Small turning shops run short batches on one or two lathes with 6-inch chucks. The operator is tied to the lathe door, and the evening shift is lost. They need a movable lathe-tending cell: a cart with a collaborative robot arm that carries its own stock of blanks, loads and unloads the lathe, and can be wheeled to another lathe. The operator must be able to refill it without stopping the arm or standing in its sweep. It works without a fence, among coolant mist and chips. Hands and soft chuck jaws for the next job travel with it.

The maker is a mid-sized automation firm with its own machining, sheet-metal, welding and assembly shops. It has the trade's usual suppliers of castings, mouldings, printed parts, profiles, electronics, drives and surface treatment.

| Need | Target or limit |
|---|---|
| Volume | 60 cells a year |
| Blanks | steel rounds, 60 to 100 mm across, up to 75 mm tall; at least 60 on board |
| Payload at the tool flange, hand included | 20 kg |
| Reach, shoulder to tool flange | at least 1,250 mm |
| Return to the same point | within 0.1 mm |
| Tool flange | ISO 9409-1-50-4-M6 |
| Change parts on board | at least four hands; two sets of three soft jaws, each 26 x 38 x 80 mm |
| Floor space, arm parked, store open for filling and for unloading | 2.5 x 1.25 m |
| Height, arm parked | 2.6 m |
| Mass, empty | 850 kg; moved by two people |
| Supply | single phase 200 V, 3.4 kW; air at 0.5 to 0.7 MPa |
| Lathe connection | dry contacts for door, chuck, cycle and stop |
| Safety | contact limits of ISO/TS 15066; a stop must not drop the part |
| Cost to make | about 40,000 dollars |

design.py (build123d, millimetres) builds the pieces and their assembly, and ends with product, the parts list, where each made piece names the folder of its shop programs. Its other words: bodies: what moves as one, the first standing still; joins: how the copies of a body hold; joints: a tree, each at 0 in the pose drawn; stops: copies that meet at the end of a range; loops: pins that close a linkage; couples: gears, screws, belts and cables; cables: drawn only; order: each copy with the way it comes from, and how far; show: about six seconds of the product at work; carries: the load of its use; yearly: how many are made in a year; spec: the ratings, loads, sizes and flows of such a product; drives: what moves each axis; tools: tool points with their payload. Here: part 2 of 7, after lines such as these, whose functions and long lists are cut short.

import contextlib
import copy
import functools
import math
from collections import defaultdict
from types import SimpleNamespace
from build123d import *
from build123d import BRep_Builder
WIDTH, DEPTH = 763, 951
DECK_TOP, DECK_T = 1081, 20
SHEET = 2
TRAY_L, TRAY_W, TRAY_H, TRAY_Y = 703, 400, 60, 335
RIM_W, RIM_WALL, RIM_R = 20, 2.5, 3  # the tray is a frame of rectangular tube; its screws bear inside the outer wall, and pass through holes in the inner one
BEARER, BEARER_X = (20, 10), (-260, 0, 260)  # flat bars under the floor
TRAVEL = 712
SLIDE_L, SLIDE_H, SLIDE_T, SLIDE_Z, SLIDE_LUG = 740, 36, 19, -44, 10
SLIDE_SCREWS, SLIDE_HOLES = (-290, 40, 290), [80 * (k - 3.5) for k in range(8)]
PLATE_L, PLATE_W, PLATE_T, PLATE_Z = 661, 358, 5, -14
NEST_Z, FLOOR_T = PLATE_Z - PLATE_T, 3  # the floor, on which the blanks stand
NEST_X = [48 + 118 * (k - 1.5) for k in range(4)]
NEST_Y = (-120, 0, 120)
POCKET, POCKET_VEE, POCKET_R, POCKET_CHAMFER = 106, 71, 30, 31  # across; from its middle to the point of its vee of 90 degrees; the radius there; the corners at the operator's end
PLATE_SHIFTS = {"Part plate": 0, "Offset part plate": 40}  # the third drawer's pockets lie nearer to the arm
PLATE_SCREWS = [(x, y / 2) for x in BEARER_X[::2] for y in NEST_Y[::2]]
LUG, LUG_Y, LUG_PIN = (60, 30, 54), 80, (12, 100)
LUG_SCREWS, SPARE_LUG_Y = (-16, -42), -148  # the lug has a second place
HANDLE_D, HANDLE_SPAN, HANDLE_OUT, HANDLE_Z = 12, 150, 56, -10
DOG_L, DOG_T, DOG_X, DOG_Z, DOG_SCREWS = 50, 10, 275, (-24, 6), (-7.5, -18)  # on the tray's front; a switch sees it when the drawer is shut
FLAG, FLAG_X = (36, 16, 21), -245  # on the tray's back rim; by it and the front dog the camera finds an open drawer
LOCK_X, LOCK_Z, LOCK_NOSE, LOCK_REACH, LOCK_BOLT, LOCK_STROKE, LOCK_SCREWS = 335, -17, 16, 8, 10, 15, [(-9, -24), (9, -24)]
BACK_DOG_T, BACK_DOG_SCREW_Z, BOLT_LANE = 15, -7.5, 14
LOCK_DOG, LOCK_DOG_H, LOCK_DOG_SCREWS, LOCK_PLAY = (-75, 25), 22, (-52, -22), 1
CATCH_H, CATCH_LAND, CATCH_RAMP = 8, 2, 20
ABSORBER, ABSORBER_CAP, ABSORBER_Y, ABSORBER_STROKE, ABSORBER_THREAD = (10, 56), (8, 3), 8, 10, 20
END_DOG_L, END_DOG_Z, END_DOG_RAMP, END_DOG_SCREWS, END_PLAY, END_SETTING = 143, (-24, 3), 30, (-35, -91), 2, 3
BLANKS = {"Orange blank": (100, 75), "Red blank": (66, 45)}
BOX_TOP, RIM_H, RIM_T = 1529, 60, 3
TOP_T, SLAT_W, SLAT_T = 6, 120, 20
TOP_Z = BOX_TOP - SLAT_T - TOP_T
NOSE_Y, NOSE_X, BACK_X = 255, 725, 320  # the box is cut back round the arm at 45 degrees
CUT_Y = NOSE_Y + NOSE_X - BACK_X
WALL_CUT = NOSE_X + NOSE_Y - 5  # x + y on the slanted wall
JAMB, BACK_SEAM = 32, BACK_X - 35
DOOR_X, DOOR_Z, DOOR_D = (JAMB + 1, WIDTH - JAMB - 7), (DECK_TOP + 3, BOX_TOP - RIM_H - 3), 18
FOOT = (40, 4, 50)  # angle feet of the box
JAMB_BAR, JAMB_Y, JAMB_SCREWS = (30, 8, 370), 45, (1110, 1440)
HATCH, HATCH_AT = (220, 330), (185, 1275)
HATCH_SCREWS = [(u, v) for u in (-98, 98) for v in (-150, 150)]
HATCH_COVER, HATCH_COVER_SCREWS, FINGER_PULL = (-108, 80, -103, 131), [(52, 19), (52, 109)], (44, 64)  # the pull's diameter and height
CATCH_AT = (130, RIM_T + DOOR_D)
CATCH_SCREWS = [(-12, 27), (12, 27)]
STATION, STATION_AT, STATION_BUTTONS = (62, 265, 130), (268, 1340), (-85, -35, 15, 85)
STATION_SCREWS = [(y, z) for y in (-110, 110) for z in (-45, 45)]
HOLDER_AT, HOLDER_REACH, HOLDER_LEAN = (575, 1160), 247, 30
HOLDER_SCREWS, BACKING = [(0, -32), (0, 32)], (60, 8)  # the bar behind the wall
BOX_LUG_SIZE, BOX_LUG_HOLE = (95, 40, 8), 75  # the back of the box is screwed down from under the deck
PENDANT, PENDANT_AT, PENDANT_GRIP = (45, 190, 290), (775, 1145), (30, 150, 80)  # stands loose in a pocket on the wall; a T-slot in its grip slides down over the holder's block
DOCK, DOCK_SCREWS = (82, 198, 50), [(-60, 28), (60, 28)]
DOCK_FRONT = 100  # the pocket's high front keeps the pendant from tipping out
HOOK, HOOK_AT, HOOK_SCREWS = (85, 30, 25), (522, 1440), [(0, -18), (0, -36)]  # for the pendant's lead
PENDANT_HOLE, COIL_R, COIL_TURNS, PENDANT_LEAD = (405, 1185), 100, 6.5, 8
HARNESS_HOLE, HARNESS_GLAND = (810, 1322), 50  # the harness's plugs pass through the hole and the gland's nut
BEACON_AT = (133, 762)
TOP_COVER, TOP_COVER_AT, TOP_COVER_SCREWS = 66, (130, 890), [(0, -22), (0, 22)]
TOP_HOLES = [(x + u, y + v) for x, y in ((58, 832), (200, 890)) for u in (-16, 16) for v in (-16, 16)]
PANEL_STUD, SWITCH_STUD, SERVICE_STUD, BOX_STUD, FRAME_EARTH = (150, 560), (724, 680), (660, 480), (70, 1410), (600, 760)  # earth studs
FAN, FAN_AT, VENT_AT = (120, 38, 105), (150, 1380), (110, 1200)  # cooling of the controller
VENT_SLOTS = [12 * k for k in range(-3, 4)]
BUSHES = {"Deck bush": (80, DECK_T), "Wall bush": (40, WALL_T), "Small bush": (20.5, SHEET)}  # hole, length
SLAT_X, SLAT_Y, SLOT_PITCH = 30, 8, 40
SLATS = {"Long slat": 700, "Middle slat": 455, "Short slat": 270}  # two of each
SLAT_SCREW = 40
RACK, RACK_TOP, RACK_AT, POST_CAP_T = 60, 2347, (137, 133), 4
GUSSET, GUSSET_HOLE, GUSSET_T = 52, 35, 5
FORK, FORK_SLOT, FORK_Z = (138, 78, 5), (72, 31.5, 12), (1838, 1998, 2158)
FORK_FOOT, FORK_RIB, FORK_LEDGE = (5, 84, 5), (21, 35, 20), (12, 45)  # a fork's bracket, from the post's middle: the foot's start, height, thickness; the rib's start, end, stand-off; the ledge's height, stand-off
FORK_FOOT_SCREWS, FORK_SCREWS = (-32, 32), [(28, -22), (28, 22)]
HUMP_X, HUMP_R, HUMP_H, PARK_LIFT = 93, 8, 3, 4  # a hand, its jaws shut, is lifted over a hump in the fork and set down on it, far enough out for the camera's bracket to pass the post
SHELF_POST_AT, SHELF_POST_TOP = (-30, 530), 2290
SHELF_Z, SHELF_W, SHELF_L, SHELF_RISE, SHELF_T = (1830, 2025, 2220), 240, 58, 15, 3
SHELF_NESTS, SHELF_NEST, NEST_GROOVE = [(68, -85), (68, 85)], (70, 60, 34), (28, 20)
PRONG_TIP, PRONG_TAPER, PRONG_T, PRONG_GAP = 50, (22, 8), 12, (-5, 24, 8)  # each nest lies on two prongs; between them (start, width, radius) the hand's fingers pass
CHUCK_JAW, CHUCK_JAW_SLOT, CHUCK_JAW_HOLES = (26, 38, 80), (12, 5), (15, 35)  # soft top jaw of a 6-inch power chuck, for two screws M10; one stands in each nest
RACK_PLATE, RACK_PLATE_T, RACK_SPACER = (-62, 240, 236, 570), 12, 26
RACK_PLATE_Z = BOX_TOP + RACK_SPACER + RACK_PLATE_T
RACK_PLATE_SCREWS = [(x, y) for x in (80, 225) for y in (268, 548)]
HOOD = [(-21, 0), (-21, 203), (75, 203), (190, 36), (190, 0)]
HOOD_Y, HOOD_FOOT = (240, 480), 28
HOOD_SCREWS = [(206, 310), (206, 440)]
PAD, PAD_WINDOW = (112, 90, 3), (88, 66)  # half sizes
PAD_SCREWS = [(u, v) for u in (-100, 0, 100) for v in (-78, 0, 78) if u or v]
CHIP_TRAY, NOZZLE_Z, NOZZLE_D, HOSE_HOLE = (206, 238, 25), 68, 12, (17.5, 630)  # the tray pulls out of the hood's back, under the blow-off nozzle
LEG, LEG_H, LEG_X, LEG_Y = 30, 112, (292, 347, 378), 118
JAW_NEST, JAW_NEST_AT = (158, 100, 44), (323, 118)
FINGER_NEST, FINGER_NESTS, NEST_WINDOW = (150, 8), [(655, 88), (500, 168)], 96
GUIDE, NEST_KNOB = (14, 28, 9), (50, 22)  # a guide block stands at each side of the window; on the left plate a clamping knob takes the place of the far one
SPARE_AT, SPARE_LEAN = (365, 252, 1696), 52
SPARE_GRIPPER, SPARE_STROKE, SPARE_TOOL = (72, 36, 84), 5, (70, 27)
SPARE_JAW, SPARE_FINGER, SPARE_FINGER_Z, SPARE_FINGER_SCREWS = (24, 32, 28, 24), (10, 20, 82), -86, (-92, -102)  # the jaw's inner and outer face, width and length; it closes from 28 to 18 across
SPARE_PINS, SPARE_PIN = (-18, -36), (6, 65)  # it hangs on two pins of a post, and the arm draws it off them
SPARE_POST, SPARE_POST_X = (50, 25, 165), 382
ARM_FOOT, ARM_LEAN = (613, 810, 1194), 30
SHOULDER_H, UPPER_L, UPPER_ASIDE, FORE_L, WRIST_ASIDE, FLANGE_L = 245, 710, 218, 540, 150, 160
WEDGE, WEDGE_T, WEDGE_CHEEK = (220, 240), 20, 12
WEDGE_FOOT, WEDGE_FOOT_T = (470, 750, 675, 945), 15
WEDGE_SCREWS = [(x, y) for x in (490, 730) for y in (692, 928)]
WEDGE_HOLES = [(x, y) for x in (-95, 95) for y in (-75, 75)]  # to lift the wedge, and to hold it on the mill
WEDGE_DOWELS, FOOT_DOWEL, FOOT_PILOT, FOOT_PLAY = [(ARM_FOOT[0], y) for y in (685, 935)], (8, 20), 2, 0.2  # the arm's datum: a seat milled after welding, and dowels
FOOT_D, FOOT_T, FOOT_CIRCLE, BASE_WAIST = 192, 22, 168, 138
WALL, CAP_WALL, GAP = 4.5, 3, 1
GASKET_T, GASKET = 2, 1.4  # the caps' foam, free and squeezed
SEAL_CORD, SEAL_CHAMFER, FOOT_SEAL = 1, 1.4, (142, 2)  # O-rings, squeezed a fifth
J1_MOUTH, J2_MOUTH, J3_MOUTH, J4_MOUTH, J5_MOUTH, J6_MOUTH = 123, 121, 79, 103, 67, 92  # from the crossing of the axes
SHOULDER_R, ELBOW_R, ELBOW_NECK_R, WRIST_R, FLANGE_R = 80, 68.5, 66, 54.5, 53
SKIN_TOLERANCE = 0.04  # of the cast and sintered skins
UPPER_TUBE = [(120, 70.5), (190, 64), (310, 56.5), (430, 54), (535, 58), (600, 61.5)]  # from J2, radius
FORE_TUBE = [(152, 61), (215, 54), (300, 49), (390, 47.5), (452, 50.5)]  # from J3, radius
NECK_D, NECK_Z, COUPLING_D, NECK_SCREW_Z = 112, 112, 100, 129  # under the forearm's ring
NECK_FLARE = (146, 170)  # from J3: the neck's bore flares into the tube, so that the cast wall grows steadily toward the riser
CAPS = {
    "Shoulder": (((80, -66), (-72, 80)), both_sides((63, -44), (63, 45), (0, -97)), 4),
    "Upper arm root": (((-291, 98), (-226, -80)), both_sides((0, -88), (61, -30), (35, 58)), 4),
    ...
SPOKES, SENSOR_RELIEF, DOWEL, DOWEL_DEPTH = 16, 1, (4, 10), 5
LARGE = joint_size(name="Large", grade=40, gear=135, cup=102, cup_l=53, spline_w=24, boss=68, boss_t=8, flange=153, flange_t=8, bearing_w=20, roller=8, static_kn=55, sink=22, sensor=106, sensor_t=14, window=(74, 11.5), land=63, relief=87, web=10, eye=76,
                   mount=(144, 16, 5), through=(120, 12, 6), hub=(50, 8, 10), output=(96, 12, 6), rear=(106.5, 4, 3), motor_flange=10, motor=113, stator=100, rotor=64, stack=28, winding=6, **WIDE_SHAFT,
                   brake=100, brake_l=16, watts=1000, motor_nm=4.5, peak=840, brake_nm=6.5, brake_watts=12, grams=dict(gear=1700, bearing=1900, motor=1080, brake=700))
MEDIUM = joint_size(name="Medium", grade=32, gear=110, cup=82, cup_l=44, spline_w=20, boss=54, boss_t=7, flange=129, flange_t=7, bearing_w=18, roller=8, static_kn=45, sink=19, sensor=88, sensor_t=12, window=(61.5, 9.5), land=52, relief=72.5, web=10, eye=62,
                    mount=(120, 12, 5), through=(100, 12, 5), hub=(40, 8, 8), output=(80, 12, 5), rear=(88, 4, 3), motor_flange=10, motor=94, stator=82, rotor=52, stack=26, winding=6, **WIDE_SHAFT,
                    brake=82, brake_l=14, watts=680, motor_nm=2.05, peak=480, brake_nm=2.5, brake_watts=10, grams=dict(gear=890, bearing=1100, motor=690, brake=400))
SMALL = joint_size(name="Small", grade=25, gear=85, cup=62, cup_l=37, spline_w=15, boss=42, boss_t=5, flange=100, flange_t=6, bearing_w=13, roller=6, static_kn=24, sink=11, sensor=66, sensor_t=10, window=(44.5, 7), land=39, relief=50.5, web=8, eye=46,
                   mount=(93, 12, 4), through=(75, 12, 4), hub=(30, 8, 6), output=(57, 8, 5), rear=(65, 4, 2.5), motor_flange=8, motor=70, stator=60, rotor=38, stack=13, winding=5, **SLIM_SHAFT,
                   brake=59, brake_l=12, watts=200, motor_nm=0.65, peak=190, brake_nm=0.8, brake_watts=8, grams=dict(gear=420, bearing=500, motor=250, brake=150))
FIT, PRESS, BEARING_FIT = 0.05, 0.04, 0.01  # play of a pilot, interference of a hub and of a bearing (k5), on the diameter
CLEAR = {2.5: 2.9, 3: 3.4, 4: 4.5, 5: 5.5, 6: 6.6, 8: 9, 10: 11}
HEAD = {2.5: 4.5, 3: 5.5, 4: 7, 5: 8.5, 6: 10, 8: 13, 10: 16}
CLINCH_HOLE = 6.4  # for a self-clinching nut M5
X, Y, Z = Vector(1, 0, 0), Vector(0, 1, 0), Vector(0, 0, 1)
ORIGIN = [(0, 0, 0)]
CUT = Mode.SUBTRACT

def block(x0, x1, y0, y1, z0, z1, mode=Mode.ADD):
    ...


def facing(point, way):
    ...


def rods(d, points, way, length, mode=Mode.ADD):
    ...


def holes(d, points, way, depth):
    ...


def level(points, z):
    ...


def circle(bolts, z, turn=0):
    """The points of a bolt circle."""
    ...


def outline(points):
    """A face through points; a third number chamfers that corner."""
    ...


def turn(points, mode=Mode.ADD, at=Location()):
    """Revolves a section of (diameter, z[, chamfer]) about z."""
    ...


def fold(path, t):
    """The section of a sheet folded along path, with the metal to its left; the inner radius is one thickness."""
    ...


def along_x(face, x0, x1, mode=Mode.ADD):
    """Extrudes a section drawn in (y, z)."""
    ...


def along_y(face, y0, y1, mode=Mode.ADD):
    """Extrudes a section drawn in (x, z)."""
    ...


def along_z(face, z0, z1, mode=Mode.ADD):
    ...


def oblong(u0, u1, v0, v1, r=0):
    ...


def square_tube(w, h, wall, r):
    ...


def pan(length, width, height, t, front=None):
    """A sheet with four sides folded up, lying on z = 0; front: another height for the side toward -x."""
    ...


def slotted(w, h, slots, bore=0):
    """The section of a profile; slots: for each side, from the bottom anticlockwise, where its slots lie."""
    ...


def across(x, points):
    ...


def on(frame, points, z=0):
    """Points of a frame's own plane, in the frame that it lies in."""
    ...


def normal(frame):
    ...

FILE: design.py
def make_tray_bearer():
    w, t = BEARER
    with BuildPart() as part:
        block(-w / 2, w / 2, RIM_W - TRAY_W / 2, TRAY_W / 2 - RIM_W, -t, 0)
        holes(5, [(0, y, 0) for x, y in PLATE_SCREWS if x > 0], -Z, t)
    return part.part


def tray_plate(top, t):
    along_z(oblong(-PLATE_L / 2, PLATE_L / 2, -PLATE_W / 2, PLATE_W / 2, 4), top - t, top)
    holes(CLEAR[5], level(PLATE_SCREWS, top), -Z, t)


def make_tray_floor():
    with BuildPart() as part:
        tray_plate(NEST_Z, FLOOR_T)
    return part.part


def make_part_plate(name):
    """Twelve pockets keep the blanks in their places. A blank of 60 to 100 across is pushed into its pocket's vee; the camera finds a smaller one."""
    half = POCKET / 2
    with BuildSketch() as pocket:
        Polygon((POCKET_VEE, 0), (POCKET_VEE - half, half), (-half, half), (-half, -half), (POCKET_VEE - half, -half), align=None)
        chamfer(vertices().group_by(Axis.X)[0], POCKET_CHAMFER)
        fillet(vertices().sort_by(Axis.X)[-1], POCKET_R)
    with BuildPart() as part:
        tray_plate(PLATE_Z, PLATE_T)
        with BuildSketch(Plane.XY.offset(PLATE_Z)):
            with Locations(*[(x + PLATE_SHIFTS[name], y) for x in NEST_X for y in NEST_Y]):
                add(pocket.sketch)
        extrude(amount=-PLATE_T, mode=CUT)
    return part.part


def make_drawer_flag():
    l, w, h = FLAG
    with BuildPart() as part:
        block(-l / 2, l / 2, -w / 2, w / 2, 0, h)
        holes(CLEAR[5], ORIGIN, Z, h)
    return part.part


def make_drawer_lug():
    l, w, h = LUG
    with BuildPart() as part:
        block(0, l, -w / 2, w / 2, -h / 2, h / 2)
        holes(6, [(0, 0, z + TRAY_H / 2) for z in LUG_SCREWS], X, 16)
        holes(LUG_PIN[0], [(l - 16, -w / 2, 0)], Y, w)
    return part.part


HANDLE_BEND = 2 * HANDLE_D


def make_drawer_handle():
    out, half = HANDLE_OUT - HANDLE_D / 2, HANDLE_SPAN / 2
    with BuildPart() as part:
        with BuildLine():
            FilletPolyline((0, -half), (-out, -half), (-out, half), (0, half), radius=HANDLE_BEND)
        with BuildSketch(Plane((0, -half, 0), z_dir=-X)):
            Circle(HANDLE_D / 2)
        sweep()
        holes(6, [(0, -half, 0), (0, half, 0)], -X, 14)
    return part.part


def make_switch_dog():
    with BuildPart() as part:
        block(-DOG_L / 2, DOG_L / 2, -DOG_T, 0, *DOG_Z)
        holes(CLEAR[5], [(0, 0, z) for z in DOG_SCREWS], -Y, DOG_T)
        holes(9.5, [(0, -DOG_T, z) for z in DOG_SCREWS], Y, 5)
    return part.part


CATCH_X = LOCK_BOLT / 2 + LOCK_PLAY
ABSORBER_X = -CATCH_X - ABSORBER_STROKE


def make_lock_dog():
    """Its origin lies on the bolt's axis. The bolt's lane is open downward, for the slides' sag."""
    (x0, x1), low = LOCK_DOG, -BOLT_LANE / 2
    toe = CATCH_H - (x1 - CATCH_X - CATCH_LAND) * math.tan(math.radians(CATCH_RAMP))
    with BuildPart() as part:
        block(x0, x1, 0, BACK_DOG_T, low, low + LOCK_DOG_H)
        block(ABSORBER_X, x1, 0, BACK_DOG_T, low, -low, CUT)
        along_z(outline([(CATCH_X, 0), (x1, 0), (x1, toe), (CATCH_X + CATCH_LAND, CATCH_H), (CATCH_X, CATCH_H)]), low, -low)
        holes(ABSORBER[0], [(x0, ABSORBER_Y, 0)], X, ABSORBER_X - x0)  # M10 x 1
        holes(ABSORBER[0] + 0.5, [(x0, ABSORBER_Y, 0)], X, ABSORBER_X - x0 - ABSORBER_THREAD)
        holes(5, [(x, 0, BACK_DOG_SCREW_Z - LOCK_Z) for x in LOCK_DOG_SCREWS], Y, BACK_DOG_T)
    return part.part


def make_end_dog():
    """A strip along the tray's back, just proud of the rim. Its origin is the toe of its ramp."""
    crest = -BACK_DOG_T / math.tan(math.radians(END_DOG_RAMP))
    with BuildPart() as part:
        along_z(outline([(-END_DOG_L, 0), (0, 0), (crest, BACK_DOG_T), (-END_DOG_L, BACK_DOG_T)]), *END_DOG_Z)
        holes(5, [(x, 0, BACK_DOG_SCREW_Z) for x in END_DOG_SCREWS], Y, BACK_DOG_T)
    return part.part


def make_blank(name):
    d, h = BLANKS[name]
    with BuildPart() as part:
        turn([(0, 0), (d, 0, 1), (d, h, 1), (0, h)])
    return part.part


SLIDE_WEB = 6.8


def make_slide_outer():
    with BuildPart() as part:
        block(-SLIDE_L / 2, SLIDE_L / 2, 0, 13, -SLIDE_H / 2, SLIDE_H / 2)
        block(-SLIDE_L, SLIDE_L, SLIDE_WEB, 11, -15.5, 15.5, CUT)
        block(-SLIDE_L, SLIDE_L, 11, 13, -13.5, 13.5, CUT)
        block(-SLIDE_LUG / 2, SLIDE_LUG / 2, SLIDE_WEB, 8.3, -3, 3)
        holes(5, [(x, 0, 0) for x in SLIDE_SCREWS], Y, SLIDE_WEB)
    return part.part


def make_slide_middle():
    run = TRAVEL / 2 + SLIDE_LUG / 2
    with BuildPart() as part:
        block(-SLIDE_L / 2, SLIDE_L / 2, SLIDE_WEB + 0.05, 10.95, -15.45, 15.45)
        block(-SLIDE_L / 2, SLIDE_L / 2, 10.95, 17, -13.3, 13.3)
        block(-SLIDE_L, SLIDE_L, 12, 15.5, -10.5, 10.5, CUT)
        block(-SLIDE_L, SLIDE_L, 15.5, 17, -8.5, 8.5, CUT)
        block(-run, run, SLIDE_WEB, 8.5, -3.3, 3.3, CUT)
        block(-run, run, 10.3, 12, -3.3, 3.3, CUT)
    return part.part


def make_slide_inner():
    with BuildPart() as part:
        block(-TRAY_L / 2, TRAY_L / 2, 12.05, 15.45, -10.45, 10.45)
        block(-TRAY_L / 2, TRAY_L / 2, 15.45, SLIDE_T, -8.3, 8.3)
        block(-SLIDE_LUG / 2, SLIDE_LUG / 2, 10.5, 12.05, -3, 3)
        holes(5, [(x, SLIDE_T, 0) for x in SLIDE_HOLES], -Y, 7)
    return part.part


# ================================================================ upper box (z from the deck)
WALL_H = TOP_Z - DECK_TOP
WALL_KNEE = Vector(WIDTH - RIM_T, WALL_CUT - WIDTH + RIM_T)
HATCH_SEAT = Plane(WALL_KNEE + (Y - X) * (HATCH_AT[0] / math.sqrt(2)) + Z * (HATCH_AT[1] - DECK_TOP), x_dir=Y - X, z_dir=X + Y).location
STATION_FIXINGS = [(STATION_AT[0] + y, STATION_AT[1] + z) for y, z in STATION_SCREWS]
HOLDER_FIXINGS = [(HOLDER_AT[0] + y, HOLDER_AT[1] + z) for y, z in HOLDER_SCREWS]
DOCK_FIXINGS = [(PENDANT_AT[0] + y, PENDANT_AT[1] + z) for y, z in DOCK_SCREWS]
HOOK_FIXINGS = [(HOOK_AT[0] + y, HOOK_AT[1] + z) for y, z in HOOK_SCREWS]
COVER_FIXINGS = [(TOP_COVER_AT[0] + x, TOP_COVER_AT[1] + y) for x, y in TOP_COVER_SCREWS]
SLAT_PLACES = [(name, SLAT_Y + SLAT_W * (2 * k + j)) for k, name in enumerate(SLATS) for j in (0, 1)]
BEACON_SCREWS = [(BEACON_AT[0] + x, BEACON_AT[1]) for x in (-20, 20)]
CATCH_FIXINGS = [(CATCH_AT[0] + x, CATCH_AT[1] + y) for x, y in CATCH_SCREWS]
RACK_HOLE = (17.5, 100)  # for the rack's leads


def slat_screws(name):
    return [(SLAT_SCREW, SLOT_PITCH), (SLATS[name] - SLAT_SCREW, 2 * SLOT_PITCH)]


SLAT_FIXINGS = [(SLAT_X + x, y0 + y) for name, y0 in SLAT_PLACES for x, y in slat_screws(name)]


FAN_SEAT = Plane((FAN_AT[0], DEPTH - RIM_T - SHEET, FAN_AT[1] - DECK_TOP), x_dir=X, z_dir=-Y).location
FAN_SCREWS = [(u * FAN[2] / 2, v * FAN[2] / 2) for u in (-1, 1) for v in (-1, 1)]


def make_left_wall():
    down = lambda points: [(RIM_T, y, z - DECK_TOP) for y, z in points]
    with BuildPart() as part:
        along_z(fold([(BACK_SEAM, DEPTH - RIM_T), (RIM_T, DEPTH - RIM_T), (RIM_T, RIM_T), (JAMB, RIM_T)], SHEET), 0, WALL_H)
        holes(CLEAR[5], down(STATION_FIXINGS + DOCK_FIXINGS + HOOK_FIXINGS), X, SHEET)
        holes(CLEAR[6], down(HOLDER_FIXINGS), X, SHEET)
        holes(BUSHES["Small bush"][0], down([STATION_AT]), X, SHEET)
        holes(25.5, down([PENDANT_HOLE]), X, SHEET)
        holes(6, down([BOX_STUD]), X, SHEET)
        holes(CLEAR[4], on(FAN_SEAT, FAN_SCREWS), Y, SHEET)
        for at in (FAN_SEAT, Plane((RIM_T + SHEET, VENT_AT[0], VENT_AT[1] - DECK_TOP), x_dir=Y, z_dir=X).location):
            with BuildSketch(Plane(at)):
                with Locations(*[(u, 0) for u in VENT_SLOTS]):
                    SlotOverall(100, 7, rotation=90)
            extrude(amount=-SHEET, mode=CUT)
    return part.part


def make_right_wall():
    x = BACK_X - RIM_T
    with BuildPart() as part:
        along_z(fold([(WIDTH - JAMB, RIM_T), (WIDTH - RIM_T, RIM_T), WALL_KNEE, (x, WALL_CUT - x), (x, DEPTH - RIM_T), (BACK_SEAM, DEPTH - RIM_T)], SHEET), 0, WALL_H)
        extrude(HATCH_SEAT * oblong(25 - HATCH[0] / 2, HATCH[0] / 2 - 25, 30 - HATCH[1] / 2, HATCH[1] / 2 - 30, 6), -SHEET, mode=CUT)
        holes(CLINCH_HOLE, on(HATCH_SEAT, HATCH_SCREWS), -normal(HATCH_SEAT), SHEET)
        holes(HARNESS_GLAND + 0.5, [(x, HARNESS_HOLE[0], HARNESS_HOLE[1] - DECK_TOP)], -X, SHEET)
        holes(CLEAR[5], [(WIDTH - RIM_T, JAMB_Y, z - DECK_TOP) for z in JAMB_SCREWS], -X, SHEET)
    return part.part


RIM_JOINT = (NOSE_X - 30, NOSE_Y + 30)


def make_front_rim():
    with BuildPart() as part:
        along_z(fold([(0, DEPTH - RIM_T), (0, 0), (WIDTH, 0), (WIDTH, NOSE_Y), (NOSE_X, NOSE_Y), RIM_JOINT], RIM_T), -RIM_H, 0)
    return part.part


def make_back_rim():
    with BuildPart() as part:
        along_z(fold([RIM_JOINT, (BACK_X, CUT_Y), (BACK_X, DEPTH), (0, DEPTH)], RIM_T), -RIM_H, 0)
    return part.part


def make_top_plate():
    e, cut = RIM_T, WALL_CUT + 0.4
    with BuildPart() as part:
        along_z(outline([(e, e, 3), (WIDTH - e, e, 3), (WIDTH - e, NOSE_Y - e, 3), (cut - NOSE_Y + e, NOSE_Y - e), (BACK_X - e, cut - BACK_X + e), (BACK_X - e, DEPTH - e, 3), (e, DEPTH - e, 3)]), 0, TOP_T)
        holes(CLEAR[6], level(SLAT_FIXINGS, 0), Z, TOP_T)
        holes(CLEAR[5], level(BEACON_SCREWS, 0), Z, TOP_T)
        holes(4, level(CATCH_FIXINGS, 0), Z, TOP_T)
        holes(20.5, level([BEACON_AT, RACK_HOLE, HOSE_HOLE, TOP_COVER_AT], 0), Z, TOP_T)
        holes(5, level(COVER_FIXINGS + TOP_HOLES, 0), Z, TOP_T)
    return part.part


def make_box_foot():
    leg, t, length = FOOT
    with BuildPart() as part:
        along_y(outline([(0, 0), (leg, 0), (leg, t), (t, t), (t, leg), (0, leg)]), -length / 2, length / 2)
        holes(CLEAR[8], [(24, 0, 0)], Z, t)
    return part.part


def make_box_lug():
    l, w, t = BOX_LUG_SIZE
    with BuildPart() as part:
        block(0, l, -w / 2, w / 2, 0, t)
        holes(8, [(BOX_LUG_HOLE, 0, 0)], Z, t)
    return part.part


def make_jamb_bar():
    """Stiffens the wall beside the door's hinges."""
    w, t, h = JAMB_BAR
    middle = sum(JAMB_SCREWS) / 2
    with BuildPart() as part:
        block(-t, 0, -w / 2, w / 2, -h / 2, h / 2)
        holes(5, [(0, 0, z - middle) for z in JAMB_SCREWS], -X, t)
    return part.part


def make_top_cover():
    """Closes a spare cable way."""
    with BuildPart() as part:
        rods(TOP_COVER, [(0, 0, 0)], Z, SHEET)
        holes(CLEAR[5], level(TOP_COVER_SCREWS, 0), Z, SHEET)
    return part.part

def make_pendant_dock():
    with BuildPart() as part:
        pan(*DOCK, SHEET, DOCK_FRONT)
        holes(CLINCH_HOLE, across(DOCK[0] / 2, DOCK_SCREWS), -X, SHEET)
    return part.part


def make_cable_hook():
    out, w, lip = HOOK
    with BuildPart() as part:
        along_y(fold([(0, -48), (0, 0), (-out, 0), (-out, lip)], SHEET), -w / 2, w / 2)
        holes(CLINCH_HOLE, across(0, HOOK_SCREWS), -X, SHEET)
    return part.part


def make_door():
    with BuildPart() as part:
        pan(DOOR_X[1] - DOOR_X[0], DOOR_Z[1] - DOOR_Z[0], DOOR_D, SHEET)
    return part.part


def make_hatch():
    with BuildPart() as part:
        along_z(oblong(-HATCH[0] / 2, HATCH[0] / 2, -HATCH[1] / 2, HATCH[1] / 2, 4), 0, SHEET)
        along_z(oblong(-75, 35, -80, 110, 6), 0, SHEET, CUT)  # to the controller's plugs
        holes(CLEAR[5], level(HATCH_SCREWS, 0), Z, SHEET)
        holes(CLINCH_HOLE, level(HATCH_COVER_SCREWS, 0), Z, SHEET)
    return part.part


def make_hatch_cover():
    with BuildPart() as part:
        along_z(oblong(*HATCH_COVER, 3), 0, SHEET)
        holes(FINGER_PULL[0], [(HATCH_COVER[0], FINGER_PULL[1], 0)], Z, SHEET)
        holes(CLEAR[5], level(HATCH_COVER_SCREWS, 0), Z, SHEET)
    return part.part


HOLDER_TUBE, HOLDER_WALL, HOLDER_T = 40, 4, 6
HOLDER_BLOCK, HOLDER_DROP = (30, 35, 88), 21  # thick, wide, long; its middle lies so far down its slope from the stem's
HOLDER_LIP, HOLDER_GROOVE, HOLDER_PLAY = 8, (13, 6), 0.5  # a groove (wide, deep) behind a lip on each side takes a rib of the pendant's T-slot
STEM, STEM_L, STEM_OUT, LEVER_X = 30, 70, 5, 16  # the block's square stem is clamped in the arm by a lever, LEVER_X from the arm's end
STEM_Z = (HOLDER_TUBE - STEM) / 2 - HOLDER_WALL


def make_holder_plate():
    with BuildPart() as part:
        along_x(oblong(-30, 30, -45, 45, 4), -HOLDER_T, 0)
        holes(6, across(0, HOLDER_SCREWS), -X, HOLDER_T)
    return part.part


def make_holder_backing():
    """Takes a weight on the pendant's holder to the deck and the top plate."""
    w, t = BACKING
    with BuildPart() as part:
        block(0, t, -w / 2, w / 2, 0, WALL_H)
        holes(CLEAR[6], [(0, y, HOLDER_AT[1] + z - DECK_TOP) for y, z in HOLDER_SCREWS], X, t)
    return part.part


def make_holder_arm():
    with BuildPart() as part:
        along_x(square_tube(HOLDER_TUBE, HOLDER_TUBE, HOLDER_WALL, 5), -HOLDER_REACH - HOLDER_TUBE, 0)
        split(bisect_by=Plane((-HOLDER_REACH, 0, 0), z_dir=X.rotate(Axis.Y, HOLDER_LEAN)))
        holes(6, [(LEVER_X - HOLDER_REACH, 0, -HOLDER_TUBE / 2)], Z, HOLDER_WALL)
    return part.part


def make_holder_stem():
    with BuildPart() as part:
        block(-STEM, STEM_L, -STEM / 2, STEM / 2, -STEM / 2, STEM / 2)
        split(bisect_by=Plane((0, 0, 0), z_dir=X.rotate(Axis.Y, HOLDER_LEAN)))
    return part.part


def make_holder_block():
    """Its lips hold the pendant, which comes off only by being drawn up along them."""
    (t, w, length), (wide, deep) = HOLDER_BLOCK, HOLDER_GROOVE
    with BuildPart() as part:
        block(-t, 0, -w / 2, w / 2, -length / 2, length / 2)
        for way in (1, -1):
            block(HOLDER_LIP - t, HOLDER_LIP + wide - t, way * (w / 2 - deep), way * w / 2, -length / 2, length / 2, CUT)
    return part.part


def make_clamp_lever():
    """Its origin is the tip of its stud."""
    with BuildPart() as part:
        turn([(0, 0), (6, 0), (6, 16), (14, 16), (14, 30), (0, 30)])
        along_y(outline([(0, 22), (16, 20), (28, 9), (34, 14), (20, 29), (0, 29)]), -4, 4)
    return part.part


# ================================================================ table and rack
def slat_section():
    return Pos(SLAT_W / 2, SLAT_T / 2) * slotted(SLAT_W, SLAT_T, [(), (), (-SLOT_PITCH, 0, SLOT_PITCH), ()])


def make_slat(name):
    with BuildPart() as part:
        along_x(slat_section(), 0, SLATS[name])
        holes(6, level(slat_screws(name), 0), Z, SLAT_T)
    return part.part


RACK_SLOTS = (-15, 15)


def rack_section():
    return slotted(RACK, RACK, [RACK_SLOTS] * 4, 34)


def leg_section():
    return slotted(LEG, LEG, [(0,)] * 4, 6.8)


def rack_profile(length):
    with BuildPart() as part:
        along_z(rack_section(), 0, length)
    return part.part


def make_rack_post():
    return rack_profile(RACK_TOP - POST_CAP_T - BOX_TOP)


def make_shelf_post():
    return rack_profile(SHELF_POST_TOP - POST_CAP_T - RACK_PLATE_Z)


def make_nest_leg():
    with BuildPart() as part:
        along_z(leg_section(), 0, LEG_H)
        holes(8, [(0, 0, LEG_H)], -Z, 20)
    return part.part


def make_fork_bracket(low):
    """A foot on the post, a rib that holds the fork clear of it, and a ledge that guards the sensor from below; low: the way down, along y."""
    (x0, h, t), (x1, x2, rib), (ledge, out) = FORK_FOOT, FORK_RIB, FORK_LEDGE
    with BuildPart() as part:
        block(x0, x2, -h / 2, h / 2, 0, t)
        block(x1, x2, -h / 2, h / 2, t, rib)
        block(x1, x2, low * h / 2, low * (h / 2 - ledge), rib, out)
        holes(CLEAR[6], [(RACK_SLOTS[1], y, 0) for y in FORK_FOOT_SCREWS], Z, t)
        holes(5, level(FORK_SCREWS, 0), Z, rib)
    return part.part


def make_hand_fork():
    """Its root is notched round the bracket's ledge; its prongs have lead-ins, and the lower one tapers."""
    (l, h, t), (deep, neck, r) = FORK, FORK_SLOT
    root, heel, notch, tip = FORK_RIB[0], FORK_RIB[1] + 2, FORK_LEDGE[0] + 1 - FORK_FOOT[1] / 2, l - RACK / 2
    with BuildPart() as part:
        with BuildSketch():
            Polygon((root, notch), (heel, notch), (heel, -h / 2), (tip - 24, -h / 2), (tip, 11 - h / 2), (tip, h / 2), (root, h / 2), align=None)
            fillet(vertices(), 3)
            add(oblong(tip - deep, l, -neck / 2, neck / 2 + PARK_LIFT, r), mode=CUT)
            chamfer([v for v in vertices().group_by(Axis.X)[-1] if abs(v.Y) <= neck / 2 + PARK_LIFT + 0.1], 4)
            with Locations((HUMP_X, HUMP_H - HUMP_R - neck / 2)):
                Circle(HUMP_R)
        extrude(amount=t)
        holes(CLEAR[5], level(FORK_SCREWS, 0), Z, t)
    return part.part


SHELF_GUSSETS = [(SHELF_POST_AT[0] + RACK / 2, SHELF_POST_AT[1] + y) for y in RACK_SLOTS]


def make_rack_plate():
    with BuildPart() as part:
        along_z(oblong(*RACK_PLATE, 6), -RACK_PLATE_T, 0)
        for x, y in RACK_PLATE_SCREWS:
            turn([(0, 0), (13.6, 0), (CLEAR[6], -3.5), (CLEAR[6], -RACK_PLATE_T), (0, -RACK_PLATE_T)], CUT, Pos(x, y))
        holes(6, level(HOOD_SCREWS + [(x + GUSSET_HOLE, y) for x, y in SHELF_GUSSETS], 0), -Z, RACK_PLATE_T)
    return part.part


SHELF_SEATS = [Rot(0, -SHELF_RISE, 0) * Pos(*p) for p in SHELF_NESTS]
NEST_SCREWS = [(-24, -18), (-24, 18)]


def make_shelf():
    rise = math.radians(SHELF_RISE)
    with BuildPart() as part:
        along_y(fold([(SHELF_L * math.cos(rise), SHELF_L * math.sin(rise)), (0, 0), (0, -44)], SHELF_T), -SHELF_W / 2, SHELF_W / 2)
        holes(CLEAR[6], [(0, y, -32) for y in RACK_SLOTS], X, SHELF_T)
        for at in SHELF_SEATS:
            holes(CLEAR[5], on(at, NEST_SCREWS), -normal(at), SHELF_T)
    return part.part


def prong_gap():
    start, w, r = PRONG_GAP
    return oblong(start, PRONG_TIP + 2 * r, -w / 2, w / 2, r)


def make_shelf_fork():
    (l, w, _), (long, by) = SHELF_NEST, PRONG_TAPER
    with BuildPart() as part:
        with BuildSketch():
            Polygon((-l / 2, -w / 2), (PRONG_TIP - long, -w / 2), (PRONG_TIP, by - w / 2), (PRONG_TIP, w / 2 - by), (PRONG_TIP - long, w / 2), (-l / 2, w / 2), align=None)
            add(prong_gap(), mode=CUT)
            chamfer(vertices().group_by(Axis.X)[-1], 2)
        extrude(amount=PRONG_T)
        holes(CLEAR[5], level(NEST_SCREWS, 0), Z, PRONG_T)
    return part.part


def make_shelf_nest():
    """A chuck jaw stands in its groove, behind two horns."""
    (l, w, h), (wide, deep) = SHELF_NEST, NEST_GROOVE
    with BuildPart() as part:
        block(-l / 2, l / 2, -w / 2, w / 2, 0, h)
        block(-wide / 2, wide / 2, -w, w, h - deep, h, CUT)
        along_z(prong_gap(), 0, h, CUT)
        holes(5, level(NEST_SCREWS, 0), Z, 16)
    return part.part


def make_chuck_jaw():
    """It stands on its heel."""
    (w, h, l), (slot, deep) = CHUCK_JAW, CHUCK_JAW_SLOT
    with BuildPart() as part:
        along_y(outline([(-w / 2, 0), (w / 2, 0), (w / 2, l, 7), (-w / 2, l, 7)]), -h / 2, h / 2)
        block(-slot / 2, slot / 2, h / 2 - deep, h, 0, l, CUT)
        holes(11, [(0, -h / 2, z) for z in CHUCK_JAW_HOLES], Y, h)
        holes(17, [(0, -h / 2, z) for z in CHUCK_JAW_HOLES], Y, 12)
    return part.part


JAW_NEST_T, JAW_NEST_SEAT = 19, 14


def make_jaw_nest():
    l, w, h = JAW_NEST
    legs = [(x - JAW_NEST_AT[0], 0) for x in LEG_X]
    with BuildPart() as part:
        block(-l / 2, l / 2, -w / 2, w / 2, 0, JAW_NEST_T)
        for x0, x1 in ((-l / 2, 18 - l / 2), (-16, 38)):
            block(x0, x1, -w / 2, w / 2, JAW_NEST_T, h)
        holes(CLEAR[8], level(legs, 0), Z, h)
        holes(15, level(legs, JAW_NEST_SEAT), Z, h)
    return part.part


FINGER_NEST_SCREWS = [(-45, -60), (45, 60)]
GUIDES = [Rot(0, 0, 45 + 90 * k) * Pos((NEST_WINDOW + GUIDE[0]) / 2, 0) for k in range(4)]


def make_finger_nest():
    side, t = FINGER_NEST
    with BuildPart() as part:
        along_z(oblong(-side / 2, side / 2, -side / 2, side / 2, 4), 0, t)
        along_z(Rot(0, 0, 45) * oblong(-NEST_WINDOW / 2, NEST_WINDOW / 2, -NEST_WINDOW / 2, NEST_WINDOW / 2, 14), 0, t, CUT)
        holes(CLEAR[6], level(FINGER_NEST_SCREWS, 0), Z, t)
        holes(4, [at.position for at in GUIDES], Z, t)
    return part.part


def make_nest_guide():
    w, l, h = GUIDE
    with BuildPart() as part:
        block(-w / 2, w / 2, -l / 2, l / 2, 0, h)
        holes(CLEAR[4], ORIGIN, Z, h)
    return part.part


def make_nest_knob():
    d, h = NEST_KNOB
    with BuildPart() as part:
        turn([(0, -16), (6, -16), (6, 0), (d, 0), (d, h / 2), (0.6 * d, h), (0, h)])
    return part.part


def make_hood():
    x = HOOD[-1][0]
    with BuildPart() as part:
        along_y(fold([(x + HOOD_FOOT, SHEET), (x, SHEET), *HOOD[-2:0:-1]], SHEET), *HOOD_Y)
        holes(CLEAR[6], level(HOOD_SCREWS, 0), Z, SHEET)
        extrude(HOOD_SEAT * pad_window(), -SHEET, mode=CUT)
        holes(CLINCH_HOLE, on(HOOD_SEAT, PAD_SCREWS), -normal(HOOD_SEAT), SHEET)
    return part.part


def make_hood_back():
    x, h = HOOD[1]
    with BuildPart() as part:
        block(x, x + SHEET, *HOOD_Y, CHIP_TRAY[2] + 1, h - SHEET)
        holes(NOZZLE_D + 0.5, [(x, sum(HOOD_Y) / 2, NOZZLE_Z)], X, SHEET)
    return part.part


def make_chip_tray():
    with BuildPart() as part:
        pan(*CHIP_TRAY, SHEET)
        holes(CLEAR[5], [(-CHIP_TRAY[0] / 2, 0, CHIP_TRAY[2] / 2 + 1)], X, SHEET)
    return part.part


def make_hood_cheek():
    with BuildPart() as part:
        with BuildSketch(Plane.XZ):
            Polygon(*HOOD[::-1], align=None)
            fillet(vertices(), 2 * SHEET)
        extrude(amount=SHEET)
    return part.part


HOOD_SLOPE = Vector(HOOD[3][0] - HOOD[2][0], 0, HOOD[3][1] - HOOD[2][1])
HOOD_SEAT = Plane(Vector(HOOD[2][0], sum(HOOD_Y) / 2, HOOD[2][1]) + HOOD_SLOPE / 2, x_dir=Y, z_dir=HOOD_SLOPE.cross(Y)).location


def pad_window():
    return oblong(-PAD_WINDOW[0], PAD_WINDOW[0], -PAD_WINDOW[1], PAD_WINDOW[1], 4)


def make_hood_pad():
    """Slit crosswise: the hand holds a part through it, and the nozzle blows its chips off into the tray."""
    (l, w, t), (u, v) = PAD, PAD_WINDOW
    with BuildPart() as part:
        along_z(oblong(-l, l, -w, w, 4), 0, t)
        for way in (1, -1):
            along_z(Rot(0, 0, way * math.degrees(math.atan2(v, u))) * oblong(4 - math.hypot(u, v), math.hypot(u, v) - 4, -1.5, 1.5), 0, t, CUT)
        holes(CLEAR[5], level(PAD_SCREWS, 0), Z, t)
    return part.part


def make_hood_frame():
    l, w, _ = PAD
    with BuildPart() as part:
        along_z(oblong(-l, l, -w, w, 4), 0, SHEET)
        along_z(pad_window(), 0, SHEET, CUT)
        holes(CLEAR[5], level(PAD_SCREWS, 0), Z, SHEET)
    return part.part


SPARE = Plane(SPARE_AT, x_dir=-Y, z_dir=-X.rotate(Axis.Y, SPARE_LEAN)).location
SPARE_POST_AT = Vector(SPARE_POST_X, SPARE_AT[1] + SPARE_GRIPPER[0] / 2 + SPARE_POST[1] / 2, BOX_TOP)
SPARE_PIN_FEET = [(SPARE * Pos(-SPARE_GRIPPER[0] / 2 - SPARE_POST[1], 0, z)).position for z in SPARE_PINS]


def make_spare_stand():
    w, t, h = SPARE_POST
    with BuildPart() as part:
        block(-w / 2, w / 2, -t / 2, t / 2, 0, h)
        holes(SPARE_PIN[0], [p - SPARE_POST_AT for p in SPARE_PIN_FEET] + [(0, t / 2, GUSSET_HOLE)], -Y, t)  # reamed for the pins, M6 for the gusset
    return part.part


def make_spare_finger():
    """Soft, like the chuck jaws that it grips."""
    (t, w, l), x = SPARE_FINGER, SPARE_JAW[0]
    with BuildPart() as part:
        block(x - t, x, -w / 2, w / 2, SPARE_FINGER_Z - l, SPARE_FINGER_Z)
        holes(4, [(x, 0, z) for z in SPARE_FINGER_SCREWS], -X, t)
    return part.part


# ================================================================ the arm's wedge
def make_wedge_foot():
    with BuildPart() as part:
        along_z(oblong(*WEDGE_FOOT, 6), 0, WEDGE_FOOT_T)
        holes(CLEAR[10], level(WEDGE_SCREWS, 0), Z, WEDGE_FOOT_T)
        holes(FOOT_DOWEL[0], level(WEDGE_DOWELS, 0), Z, WEDGE_FOOT_T)
    return part.part


def make_wedge_cheek():
    lean = math.radians(ARM_LEAN)
    under = lambda x: ARM_FOOT[2] - DECK_TOP - WEDGE_FOOT_T - (WEDGE_T - FOOT_PILOT) / math.cos(lean) - x * math.tan(lean)
    with BuildPart() as part:
        along_y(outline([(-96, 0), (74, 0), (74, under(74)), (-96, under(-96))]), -WEDGE_CHEEK / 2, WEDGE_CHEEK / 2)
    return part.part


def make_wedge_plate(machined=True):
    with BuildPart() as part:
        along_z(oblong(-WEDGE[0] / 2, WEDGE[0] / 2, -WEDGE[1] / 2, WEDGE[1] / 2, 8), FOOT_PILOT - WEDGE_T, FOOT_PILOT)
        holes(CLEAR[10], level(WEDGE_HOLES, FOOT_PILOT), -Z, WEDGE_T)
        if machined:
            turn([(0, 0), (FOOT_D + FOOT_PLAY, 0), (FOOT_D + FOOT_PLAY, FOOT_PILOT, 0.5), (FOOT_D + 4, FOOT_PILOT), (FOOT_D + 4, WEDGE_T), (0, WEDGE_T)], CUT)
            holes(10, circle((FOOT_CIRCLE, 4), 0, 45), -Z, WEDGE_T)
            holes(FOOT_DOWEL[0], [(0, FOOT_CIRCLE / 2, 0)], -Z, FOOT_DOWEL[1] / 2 + 2)
    return part.part


# ================================================================ arm: the flowing bodies
# A row is one section across a limb, in the limb's plane (y, z): inner contour, widest line, outer contour, half width.
def straight(origin, way, inward, stations, wall):
    o, way, inward = Vector(origin), Vector(way), Vector(inward)
    return [(o + way * s + inward * (r - wall), o + way * s, o + way * s - inward * (r - wall), r - wall) for s, r in stations]


def corner(origin, u, ru, v, rv, crown, throat, wall):
    """Rows round the corner from a barrel of radius ru along u to one of rv along v; crown: the back's height behind the first barrel."""
    o, u, v = Vector(origin), Vector(u), Vector(v)
    pivot = Vector(rv + throat, ru + throat)
    ru, rv, crown, throat = ru - wall, rv - wall, crown - wall, throat + wall
    out = math.tan(math.pi / 16)
    backs = [Vector(pivot.X, -ru), Vector(pivot.X / 2, -ru), Vector(crown * out, -ru)]
    backs += [Vector(-crown * math.sin(a), -ru * math.cos(a)) / math.cos(math.pi / 16) for a in (math.pi * k / 16 for k in (1, 3, 5, 7))]
    backs += [Vector(-crown, ru * out), Vector(-crown + (crown - rv) * 0.4, pivot.Y / 2), Vector(-rv, pivot.Y)]
    rows = []
    for k, back in enumerate(backs):
        ray = (back - pivot).normalized()
        widest = pivot + ray / max(-ray.X / pivot.X, -ray.Y / pivot.Y)
        share = max(0, 2 * k / (len(backs) - 1) - 1)
        rows.append((*(o + u * p.X + v * p.Y for p in (pivot + ray * throat, widest, back)), ru + (rv - ru) * share))
    return rows


def barrel(start, mouth, r):
    """Stations from a corner out past a mouth, which is faced afterwards."""
    return [(start + 9, r), (max(mouth, start + 9) + 12, r)]


def limb(rows):
    """A smooth solid lofted along rows: each section is two half ellipses, and parabolic spans ease one row into the next."""
    nets = []
    for inner, widest, outer, half in rows:
        middle = Vector(0, widest.X, widest.Y)
        reach = [Vector(0, p.X, p.Y) - middle for p in (inner, outer)]
        nets.append([[middle + X * (way * half), middle + X * (way * half) + r * 2, middle - X * (way * half) + r * 2, middle - X * (way * half)] for r, way in zip(reach, (1, -1))])
    between = lambda a, b: [(p + q) / 2 for p, q in zip(a, b)]
    weights, last = [1, 1 / 3, 1 / 3, 1], len(nets) - 2
    faces = []
    for side in (0, 1):
        for k in range(1, last + 1):
            a, b, c = (net[side] for net in nets[k - 1:k + 2])
            faces.append(Face.make_bezier_surface([a if k == 1 else between(a, b), b, c if k == last else between(b, c)], [weights] * 3))
    faces += [Face(Wire([Edge.make_bezier(*side, weights=weights) for side in net])) for net in (nets[0], nets[-1])]
    return Solid(Shell(faces))


def bent_body(u, ru, mouth_u, v, rv, mouth_v, throat, wall):
    past = bool(wall)
    first = straight((0, 0), u, v, barrel(rv + throat, mouth_u + past, ru), wall)[::-1]
    return limb(first + corner((0, 0), u, ru, v, rv, rv, throat, wall) + straight((0, 0), v, u, barrel(ru + throat, mouth_v + past, rv), wall))


@functools.cache
def shoulder_body(wall=0):
    return bent_body((0, -1), SHOULDER_R, J1_MOUTH, (-1, 0), SHOULDER_R, J2_MOUTH, 12, wall)


@functools.cache
def elbow_body(wall=0):
    return bent_body((-1, 0), ELBOW_R, J3_MOUTH + 6, (0, 1), ELBOW_NECK_R, J4_MOUTH, 9, wall)


@functools.cache
def wrist_body(wall=0):
    return bent_body((1, 0), WRIST_R, WRIST_ASIDE - J5_MOUTH, (0, 1), FLANGE_R, J6_MOUTH, 11, wall)


@functools.cache
def upper_arm_body(wall=0):
    root, head, past, throat = (-UPPER_ASIDE, 0), (-UPPER_ASIDE, UPPER_L), bool(wall), 14
    root_r, head_r = 73, 63
    return limb(straight(root, (1, 0), (0, 1), barrel(root_r + throat, UPPER_ASIDE - J2_MOUTH + 6 + past, SHOULDER_R), wall)[::-1]
                + corner(root, (1, 0), SHOULDER_R, (0, 1), root_r, SHOULDER_R, throat, wall)
                + straight(root, (0, 1), (1, 0), UPPER_TUBE, wall)
                + corner(head, (1, 0), ELBOW_R, (0, -1), head_r, ELBOW_R, throat, wall)[::-1]
                + straight(head, (1, 0), (0, -1), barrel(head_r + throat, UPPER_ASIDE - J3_MOUTH + past, ELBOW_R), wall))


@functools.cache
def forearm_body(wall=0):
    past, throat, end_r = bool(wall), 10, 52.5
    tube = [(FORE_L - s + (past if k == 0 else 0), r) for k, (s, r) in enumerate(FORE_TUBE)]
    return limb(straight((0, 0), (-1, 0), (0, -1), barrel(end_r + throat, J5_MOUTH + 6 + past, WRIST_R), wall)[::-1]
                + corner((0, 0), (-1, 0), WRIST_R, (0, -1), end_r, WRIST_R + 2, throat, wall)
                + straight((0, 0), (0, -1), (-1, 0), tube[::-1], wall))


def parting(cap):
    """The plane of a cap's parting; its normal points into the cap."""
    a, b = (Vector(0, *p) for p in CAPS[cap][0])
    return Plane((a + b) / 2, x_dir=X, z_dir=X.cross(b - a) * -1)


def cap_screws(cap, z=0):
    return [tuple(parting(cap).from_local_coords((u, v, z))) for u, v in CAPS[cap][1]]


def seat(mouth, way, s, host=True, clocked=0):
    """The frame of the cartridge that lies in this mouth (host), or whose output this mouth takes; way points out of the mouth."""
    mouth, way = Vector(mouth), Vector(way)
    return Plane(mouth - way * s.sink, x_dir=X, z_dir=way).location * Rot(0, 0, clocked) if host else Plane(mouth + way * (s.sink + GAP), x_dir=X, z_dir=-way).location


# Each casting: its body, its caps, and its mouths as (frame, size, houses the cartridge, outer radius).
CASTINGS = {
    "Shoulder": (shoulder_body, ["Shoulder"], [(seat((0, 0, -J1_MOUTH), -Z, LARGE), LARGE, True, SHOULDER_R), (seat((0, GAP - J2_MOUTH, 0), -Y, LARGE, False), LARGE, False, SHOULDER_R)]),
    "Upper arm": (upper_arm_body, ["Upper arm root", "Upper arm head"], [(seat((0, -J2_MOUTH, 0), Y, LARGE, clocked=180), LARGE, True, SHOULDER_R), (seat((0, -J3_MOUTH, UPPER_L), Y, MEDIUM), MEDIUM, True, ELBOW_R)]),
    "Elbow": (elbow_body, ["Elbow"], [(seat((0, 0, J4_MOUTH), Z, SMALL), SMALL, True, ELBOW_NECK_R), (seat((0, GAP - J3_MOUTH, 0), -Y, MEDIUM, False), MEDIUM, False, ELBOW_R)]),
    "Forearm": (forearm_body, ["Forearm"], [(seat((0, -J5_MOUTH, 0), -Y, SMALL, clocked=180), SMALL, True, WRIST_R)]),
    "Wrist": (wrist_body, ["Wrist"], [(seat((0, 0, J6_MOUTH), Z, SMALL, clocked=180), SMALL, True, FLANGE_R), (seat((0, WRIST_ASIDE - J5_MOUTH - GAP, 0), Y, SMALL, False), SMALL, False, WRIST_R)]),
}
SEAT_DEPTH, BOSS_DEPTH, CAP_SEAT, LIP_SEAL_W = 13, 13, 3, 4


def output_recess(s):
    """The section of the recess that takes a cartridge's seal, against a shoulder, and its output flange, from the mouth to the web."""
    shoulder = s.sink + GAP + LIP_SEAL_W
    return [(s.gear + 8, s.sink + GAP, 0.5), (s.gear + 8, shoulder), (s.gear + 5, shoulder), (s.gear + 5, s.face - 2.5), (s.sensor + FIT, s.face - 2.5, 0.5), (s.sensor + FIT, s.face), (s.eye, s.face)]


def dowel_spot(s, host):
    """The dowel that clocks a cartridge in its casting (host), or the next link on its output"""
    return (s.mount[0] / 2, 0, 0) if host else (s.output[0] / 2, 0, s.face)


def mouth_metal(s, host, r):
    """The section of the collar or web inside a mouth, before it is machined."""
    if host:
        return [(0, s.sink + 30), (2 * r + 44, s.sink + 30), (2 * r + 44, -3), (2 * r - 4, -SEAT_DEPTH - 4), (s.gear + 2, -SEAT_DEPTH), (0, -SEAT_DEPTH)]
    return [(0, s.sink - 30), (2 * r + 30, s.sink - 30), (2 * r + 30, s.face + 2), (2 * r, s.face + s.web), (0, s.face + s.web)]


def mouth_room(s, host, r):
    """The section of what is open or machined away at a mouth."""
    if host:
        return [(0, s.sink + 40), (2 * r + 8, s.sink + 40), (2 * r + 8, s.sink), (s.flange + 1, s.sink), (s.flange + 1, 0), (s.gear + FIT, 0, SEAL_CHAMFER), (s.gear + FIT, -SEAT_DEPTH - 1), (0, -SEAT_DEPTH - 1)]
    return [(0, s.sink - 40), (2 * r + 8, s.sink - 40), (2 * r + 8, s.sink + GAP), *output_recess(s), (s.eye, s.face + s.web + 1), (0, s.face + s.web + 1)]


@functools.cache
def casting_room(name):
    """The inside of a casting, less its collars, webs and bosses."""
    body, caps, mouths = CASTINGS[name]
    with BuildPart() as room:
        add(body(WALL))
        for at, s, host, r in mouths:
            turn(mouth_metal(s, host, r), CUT, at)
        for cap in caps:
            holes(CAPS[cap][2] + 8, cap_screws(cap, 3), -parting(cap).z_dir, BOSS_DEPTH + 3)
    return room.part


def beyond(cap, z=0, deep=90):
    """All that lies on a cap's side of its parting."""
    return parting(cap) * Solid.make_box(200, 260, deep, Plane((-100, -130, z)))


def rough_skinned(piece, machined=True):
    """The piece, with a modelling tolerance on those free-form faces that no cutter touches or borders; no size changes."""
    piece = copy.deepcopy(piece)
    skin = [face for face in piece.faces() if face.geom_type in (GeomType.BEZIER, GeomType.EXTRUSION)]
    cut_edges = {edge for face in piece.faces().filter_by(GeomType.PLANE) for edge in face.edges()} if machined else set()
    for face in skin:
        if cut_edges.isdisjoint(face.edges()):
            BRep_Builder().UpdateFace(face.wrapped, SKIN_TOLERANCE)
    return piece


def casting(name):
    body, caps, mouths = CASTINGS[name]
    with BuildPart() as part:
        add(body())
        add(casting_room(name), mode=CUT)
        for at, s, host, r in mouths:
            turn(mouth_room(s, host, r), CUT, at)
            way = Plane(at).z_dir
            if host:
                holes(s.mount[2], [(at * Pos(p)).position for p in circle(s.mount, 0, 180 / s.mount[1])], -way, 2.4 * s.mount[2])
                holes(DOWEL[0], [(at * Pos(dowel_spot(s, host))).position], -way, DOWEL_DEPTH + 2)
            else:
                holes(CLEAR[s.output[2]], [(at * Pos(p)).position for p in circle(s.output, s.face, 180 / s.output[1])], way, s.web + 1)
                holes(DOWEL[0], [(at * Pos(dowel_spot(s, host))).position], way, s.web + 1)
        for cap in caps:
            add(beyond(cap), mode=CUT)
            holes(CAPS[cap][2], cap_screws(cap), -parting(cap).z_dir, BOSS_DEPTH - 3)
    return part.part


@functools.cache
def make_shoulder():
    return rough_skinned(casting("Shoulder"))


GATE_D, GATE_PAD = 22, (0, 56.5 - UPPER_ASIDE, 370)  # where the foundry's gate is milled off


@functools.cache
def make_upper_arm():
    with BuildPart() as part:
        add(casting("Upper arm"))
        rods(GATE_D, [GATE_PAD], -Y, 3)
    return rough_skinned(part.part)


@functools.cache
def make_elbow():
    return rough_skinned(casting("Elbow"))


@functools.cache
def make_wrist():
    return casting("Wrist")


def neck_screws(r):
    return [facing(p, Vector(p[:2])) for p in circle((2 * r, 8), NECK_SCREW_Z, 22.5)]


def neck_section():
    z = FORE_TUBE[0][0] - FORE_L
    return [(COUPLING_D + FIT, NECK_Z - FORE_L, 0.5), (NECK_D, NECK_Z - FORE_L), (NECK_D, z), (NECK_D + 5, z), (NECK_D, NECK_FLARE[1] - FORE_L), (COUPLING_D + FIT, NECK_FLARE[0] - FORE_L)]


@functools.cache
def make_forearm():
    with BuildPart() as part:
        add(casting("Forearm"))
        turn(neck_section())
        for at in neck_screws(NECK_D / 2):
            turn([(0, 1), (11.4, 1), (11.4, 0), (5.5, -2.95), (5.5, -8), (0, -8)], CUT, Pos(0, 0, -FORE_L) * at)
    return rough_skinned(part.part)


def host_of(cap):
    return next(name for name, (_, caps, _) in CASTINGS.items() if cap in caps)

def make_cap(cap):
    body, plane, d = CASTINGS[host_of(cap)][0], parting(cap), CAPS[cap][2]
    with BuildPart() as room:
        add(body(CAP_WALL) & beyond(cap, -4))
        holes(HEAD[d] + 5, cap_screws(cap, -5), plane.z_dir, 60)
    with BuildPart() as part:
        add(body() & beyond(cap, GASKET))
        add(room.part, mode=CUT)
        rods(CLEAR[d] + 2.4, cap_screws(cap), plane.z_dir, GASKET + 0.5)  # collars that set the gasket's squeeze
        for u, v in CAPS[cap][1]:
            turn([(0, -1), (CLEAR[d], -1), (CLEAR[d], GASKET + CAP_SEAT), (HEAD[d] + 1, GASKET + CAP_SEAT), (HEAD[d] + 1, 60), (0, 60)], CUT, plane.location * Pos(u, v))
    return rough_skinned(part.part, machined=False)


def make_gasket(cap):
    """Flat, in the plane of the cap's parting, at its free thickness."""
    body, plane, d = CASTINGS[host_of(cap)][0], parting(cap), CAPS[cap][2]
    sheet = plane * oblong(-100, 100, -130, 130)
    rim, room = (plane.to_local_coords((body(wall) & sheet).face()) for wall in (0.2, WALL))
    with BuildPart() as part:
        extrude(rim, GASKET_T, dir=Z)
        extrude(room - [Pos(p) * Face(Wire.make_circle(d / 2 + 4)) for p in CAPS[cap][1]], GASKET_T, dir=Z, mode=CUT)
        holes(CLEAR[d] + 2.6, level(CAPS[cap][1], 0), Z, GASKET_T)
    return rough_skinned(part.part, machined=False)


J1_SEAT = Pos(0, 0, SHOULDER_H) * CASTINGS["Shoulder"][2][0][0]
BASE_TOP = SHOULDER_H - J1_MOUTH - GAP
SOCKET_X, SOCKET_Z, SOCKET_D = 3.5 - BASE_WAIST / 2, 51, 36
BASE_EARTH = Pos(-LARGE.output[0] / 2, 0, LARGE.face + LARGE.web) * Rot(0, 0, 20)  # under the web
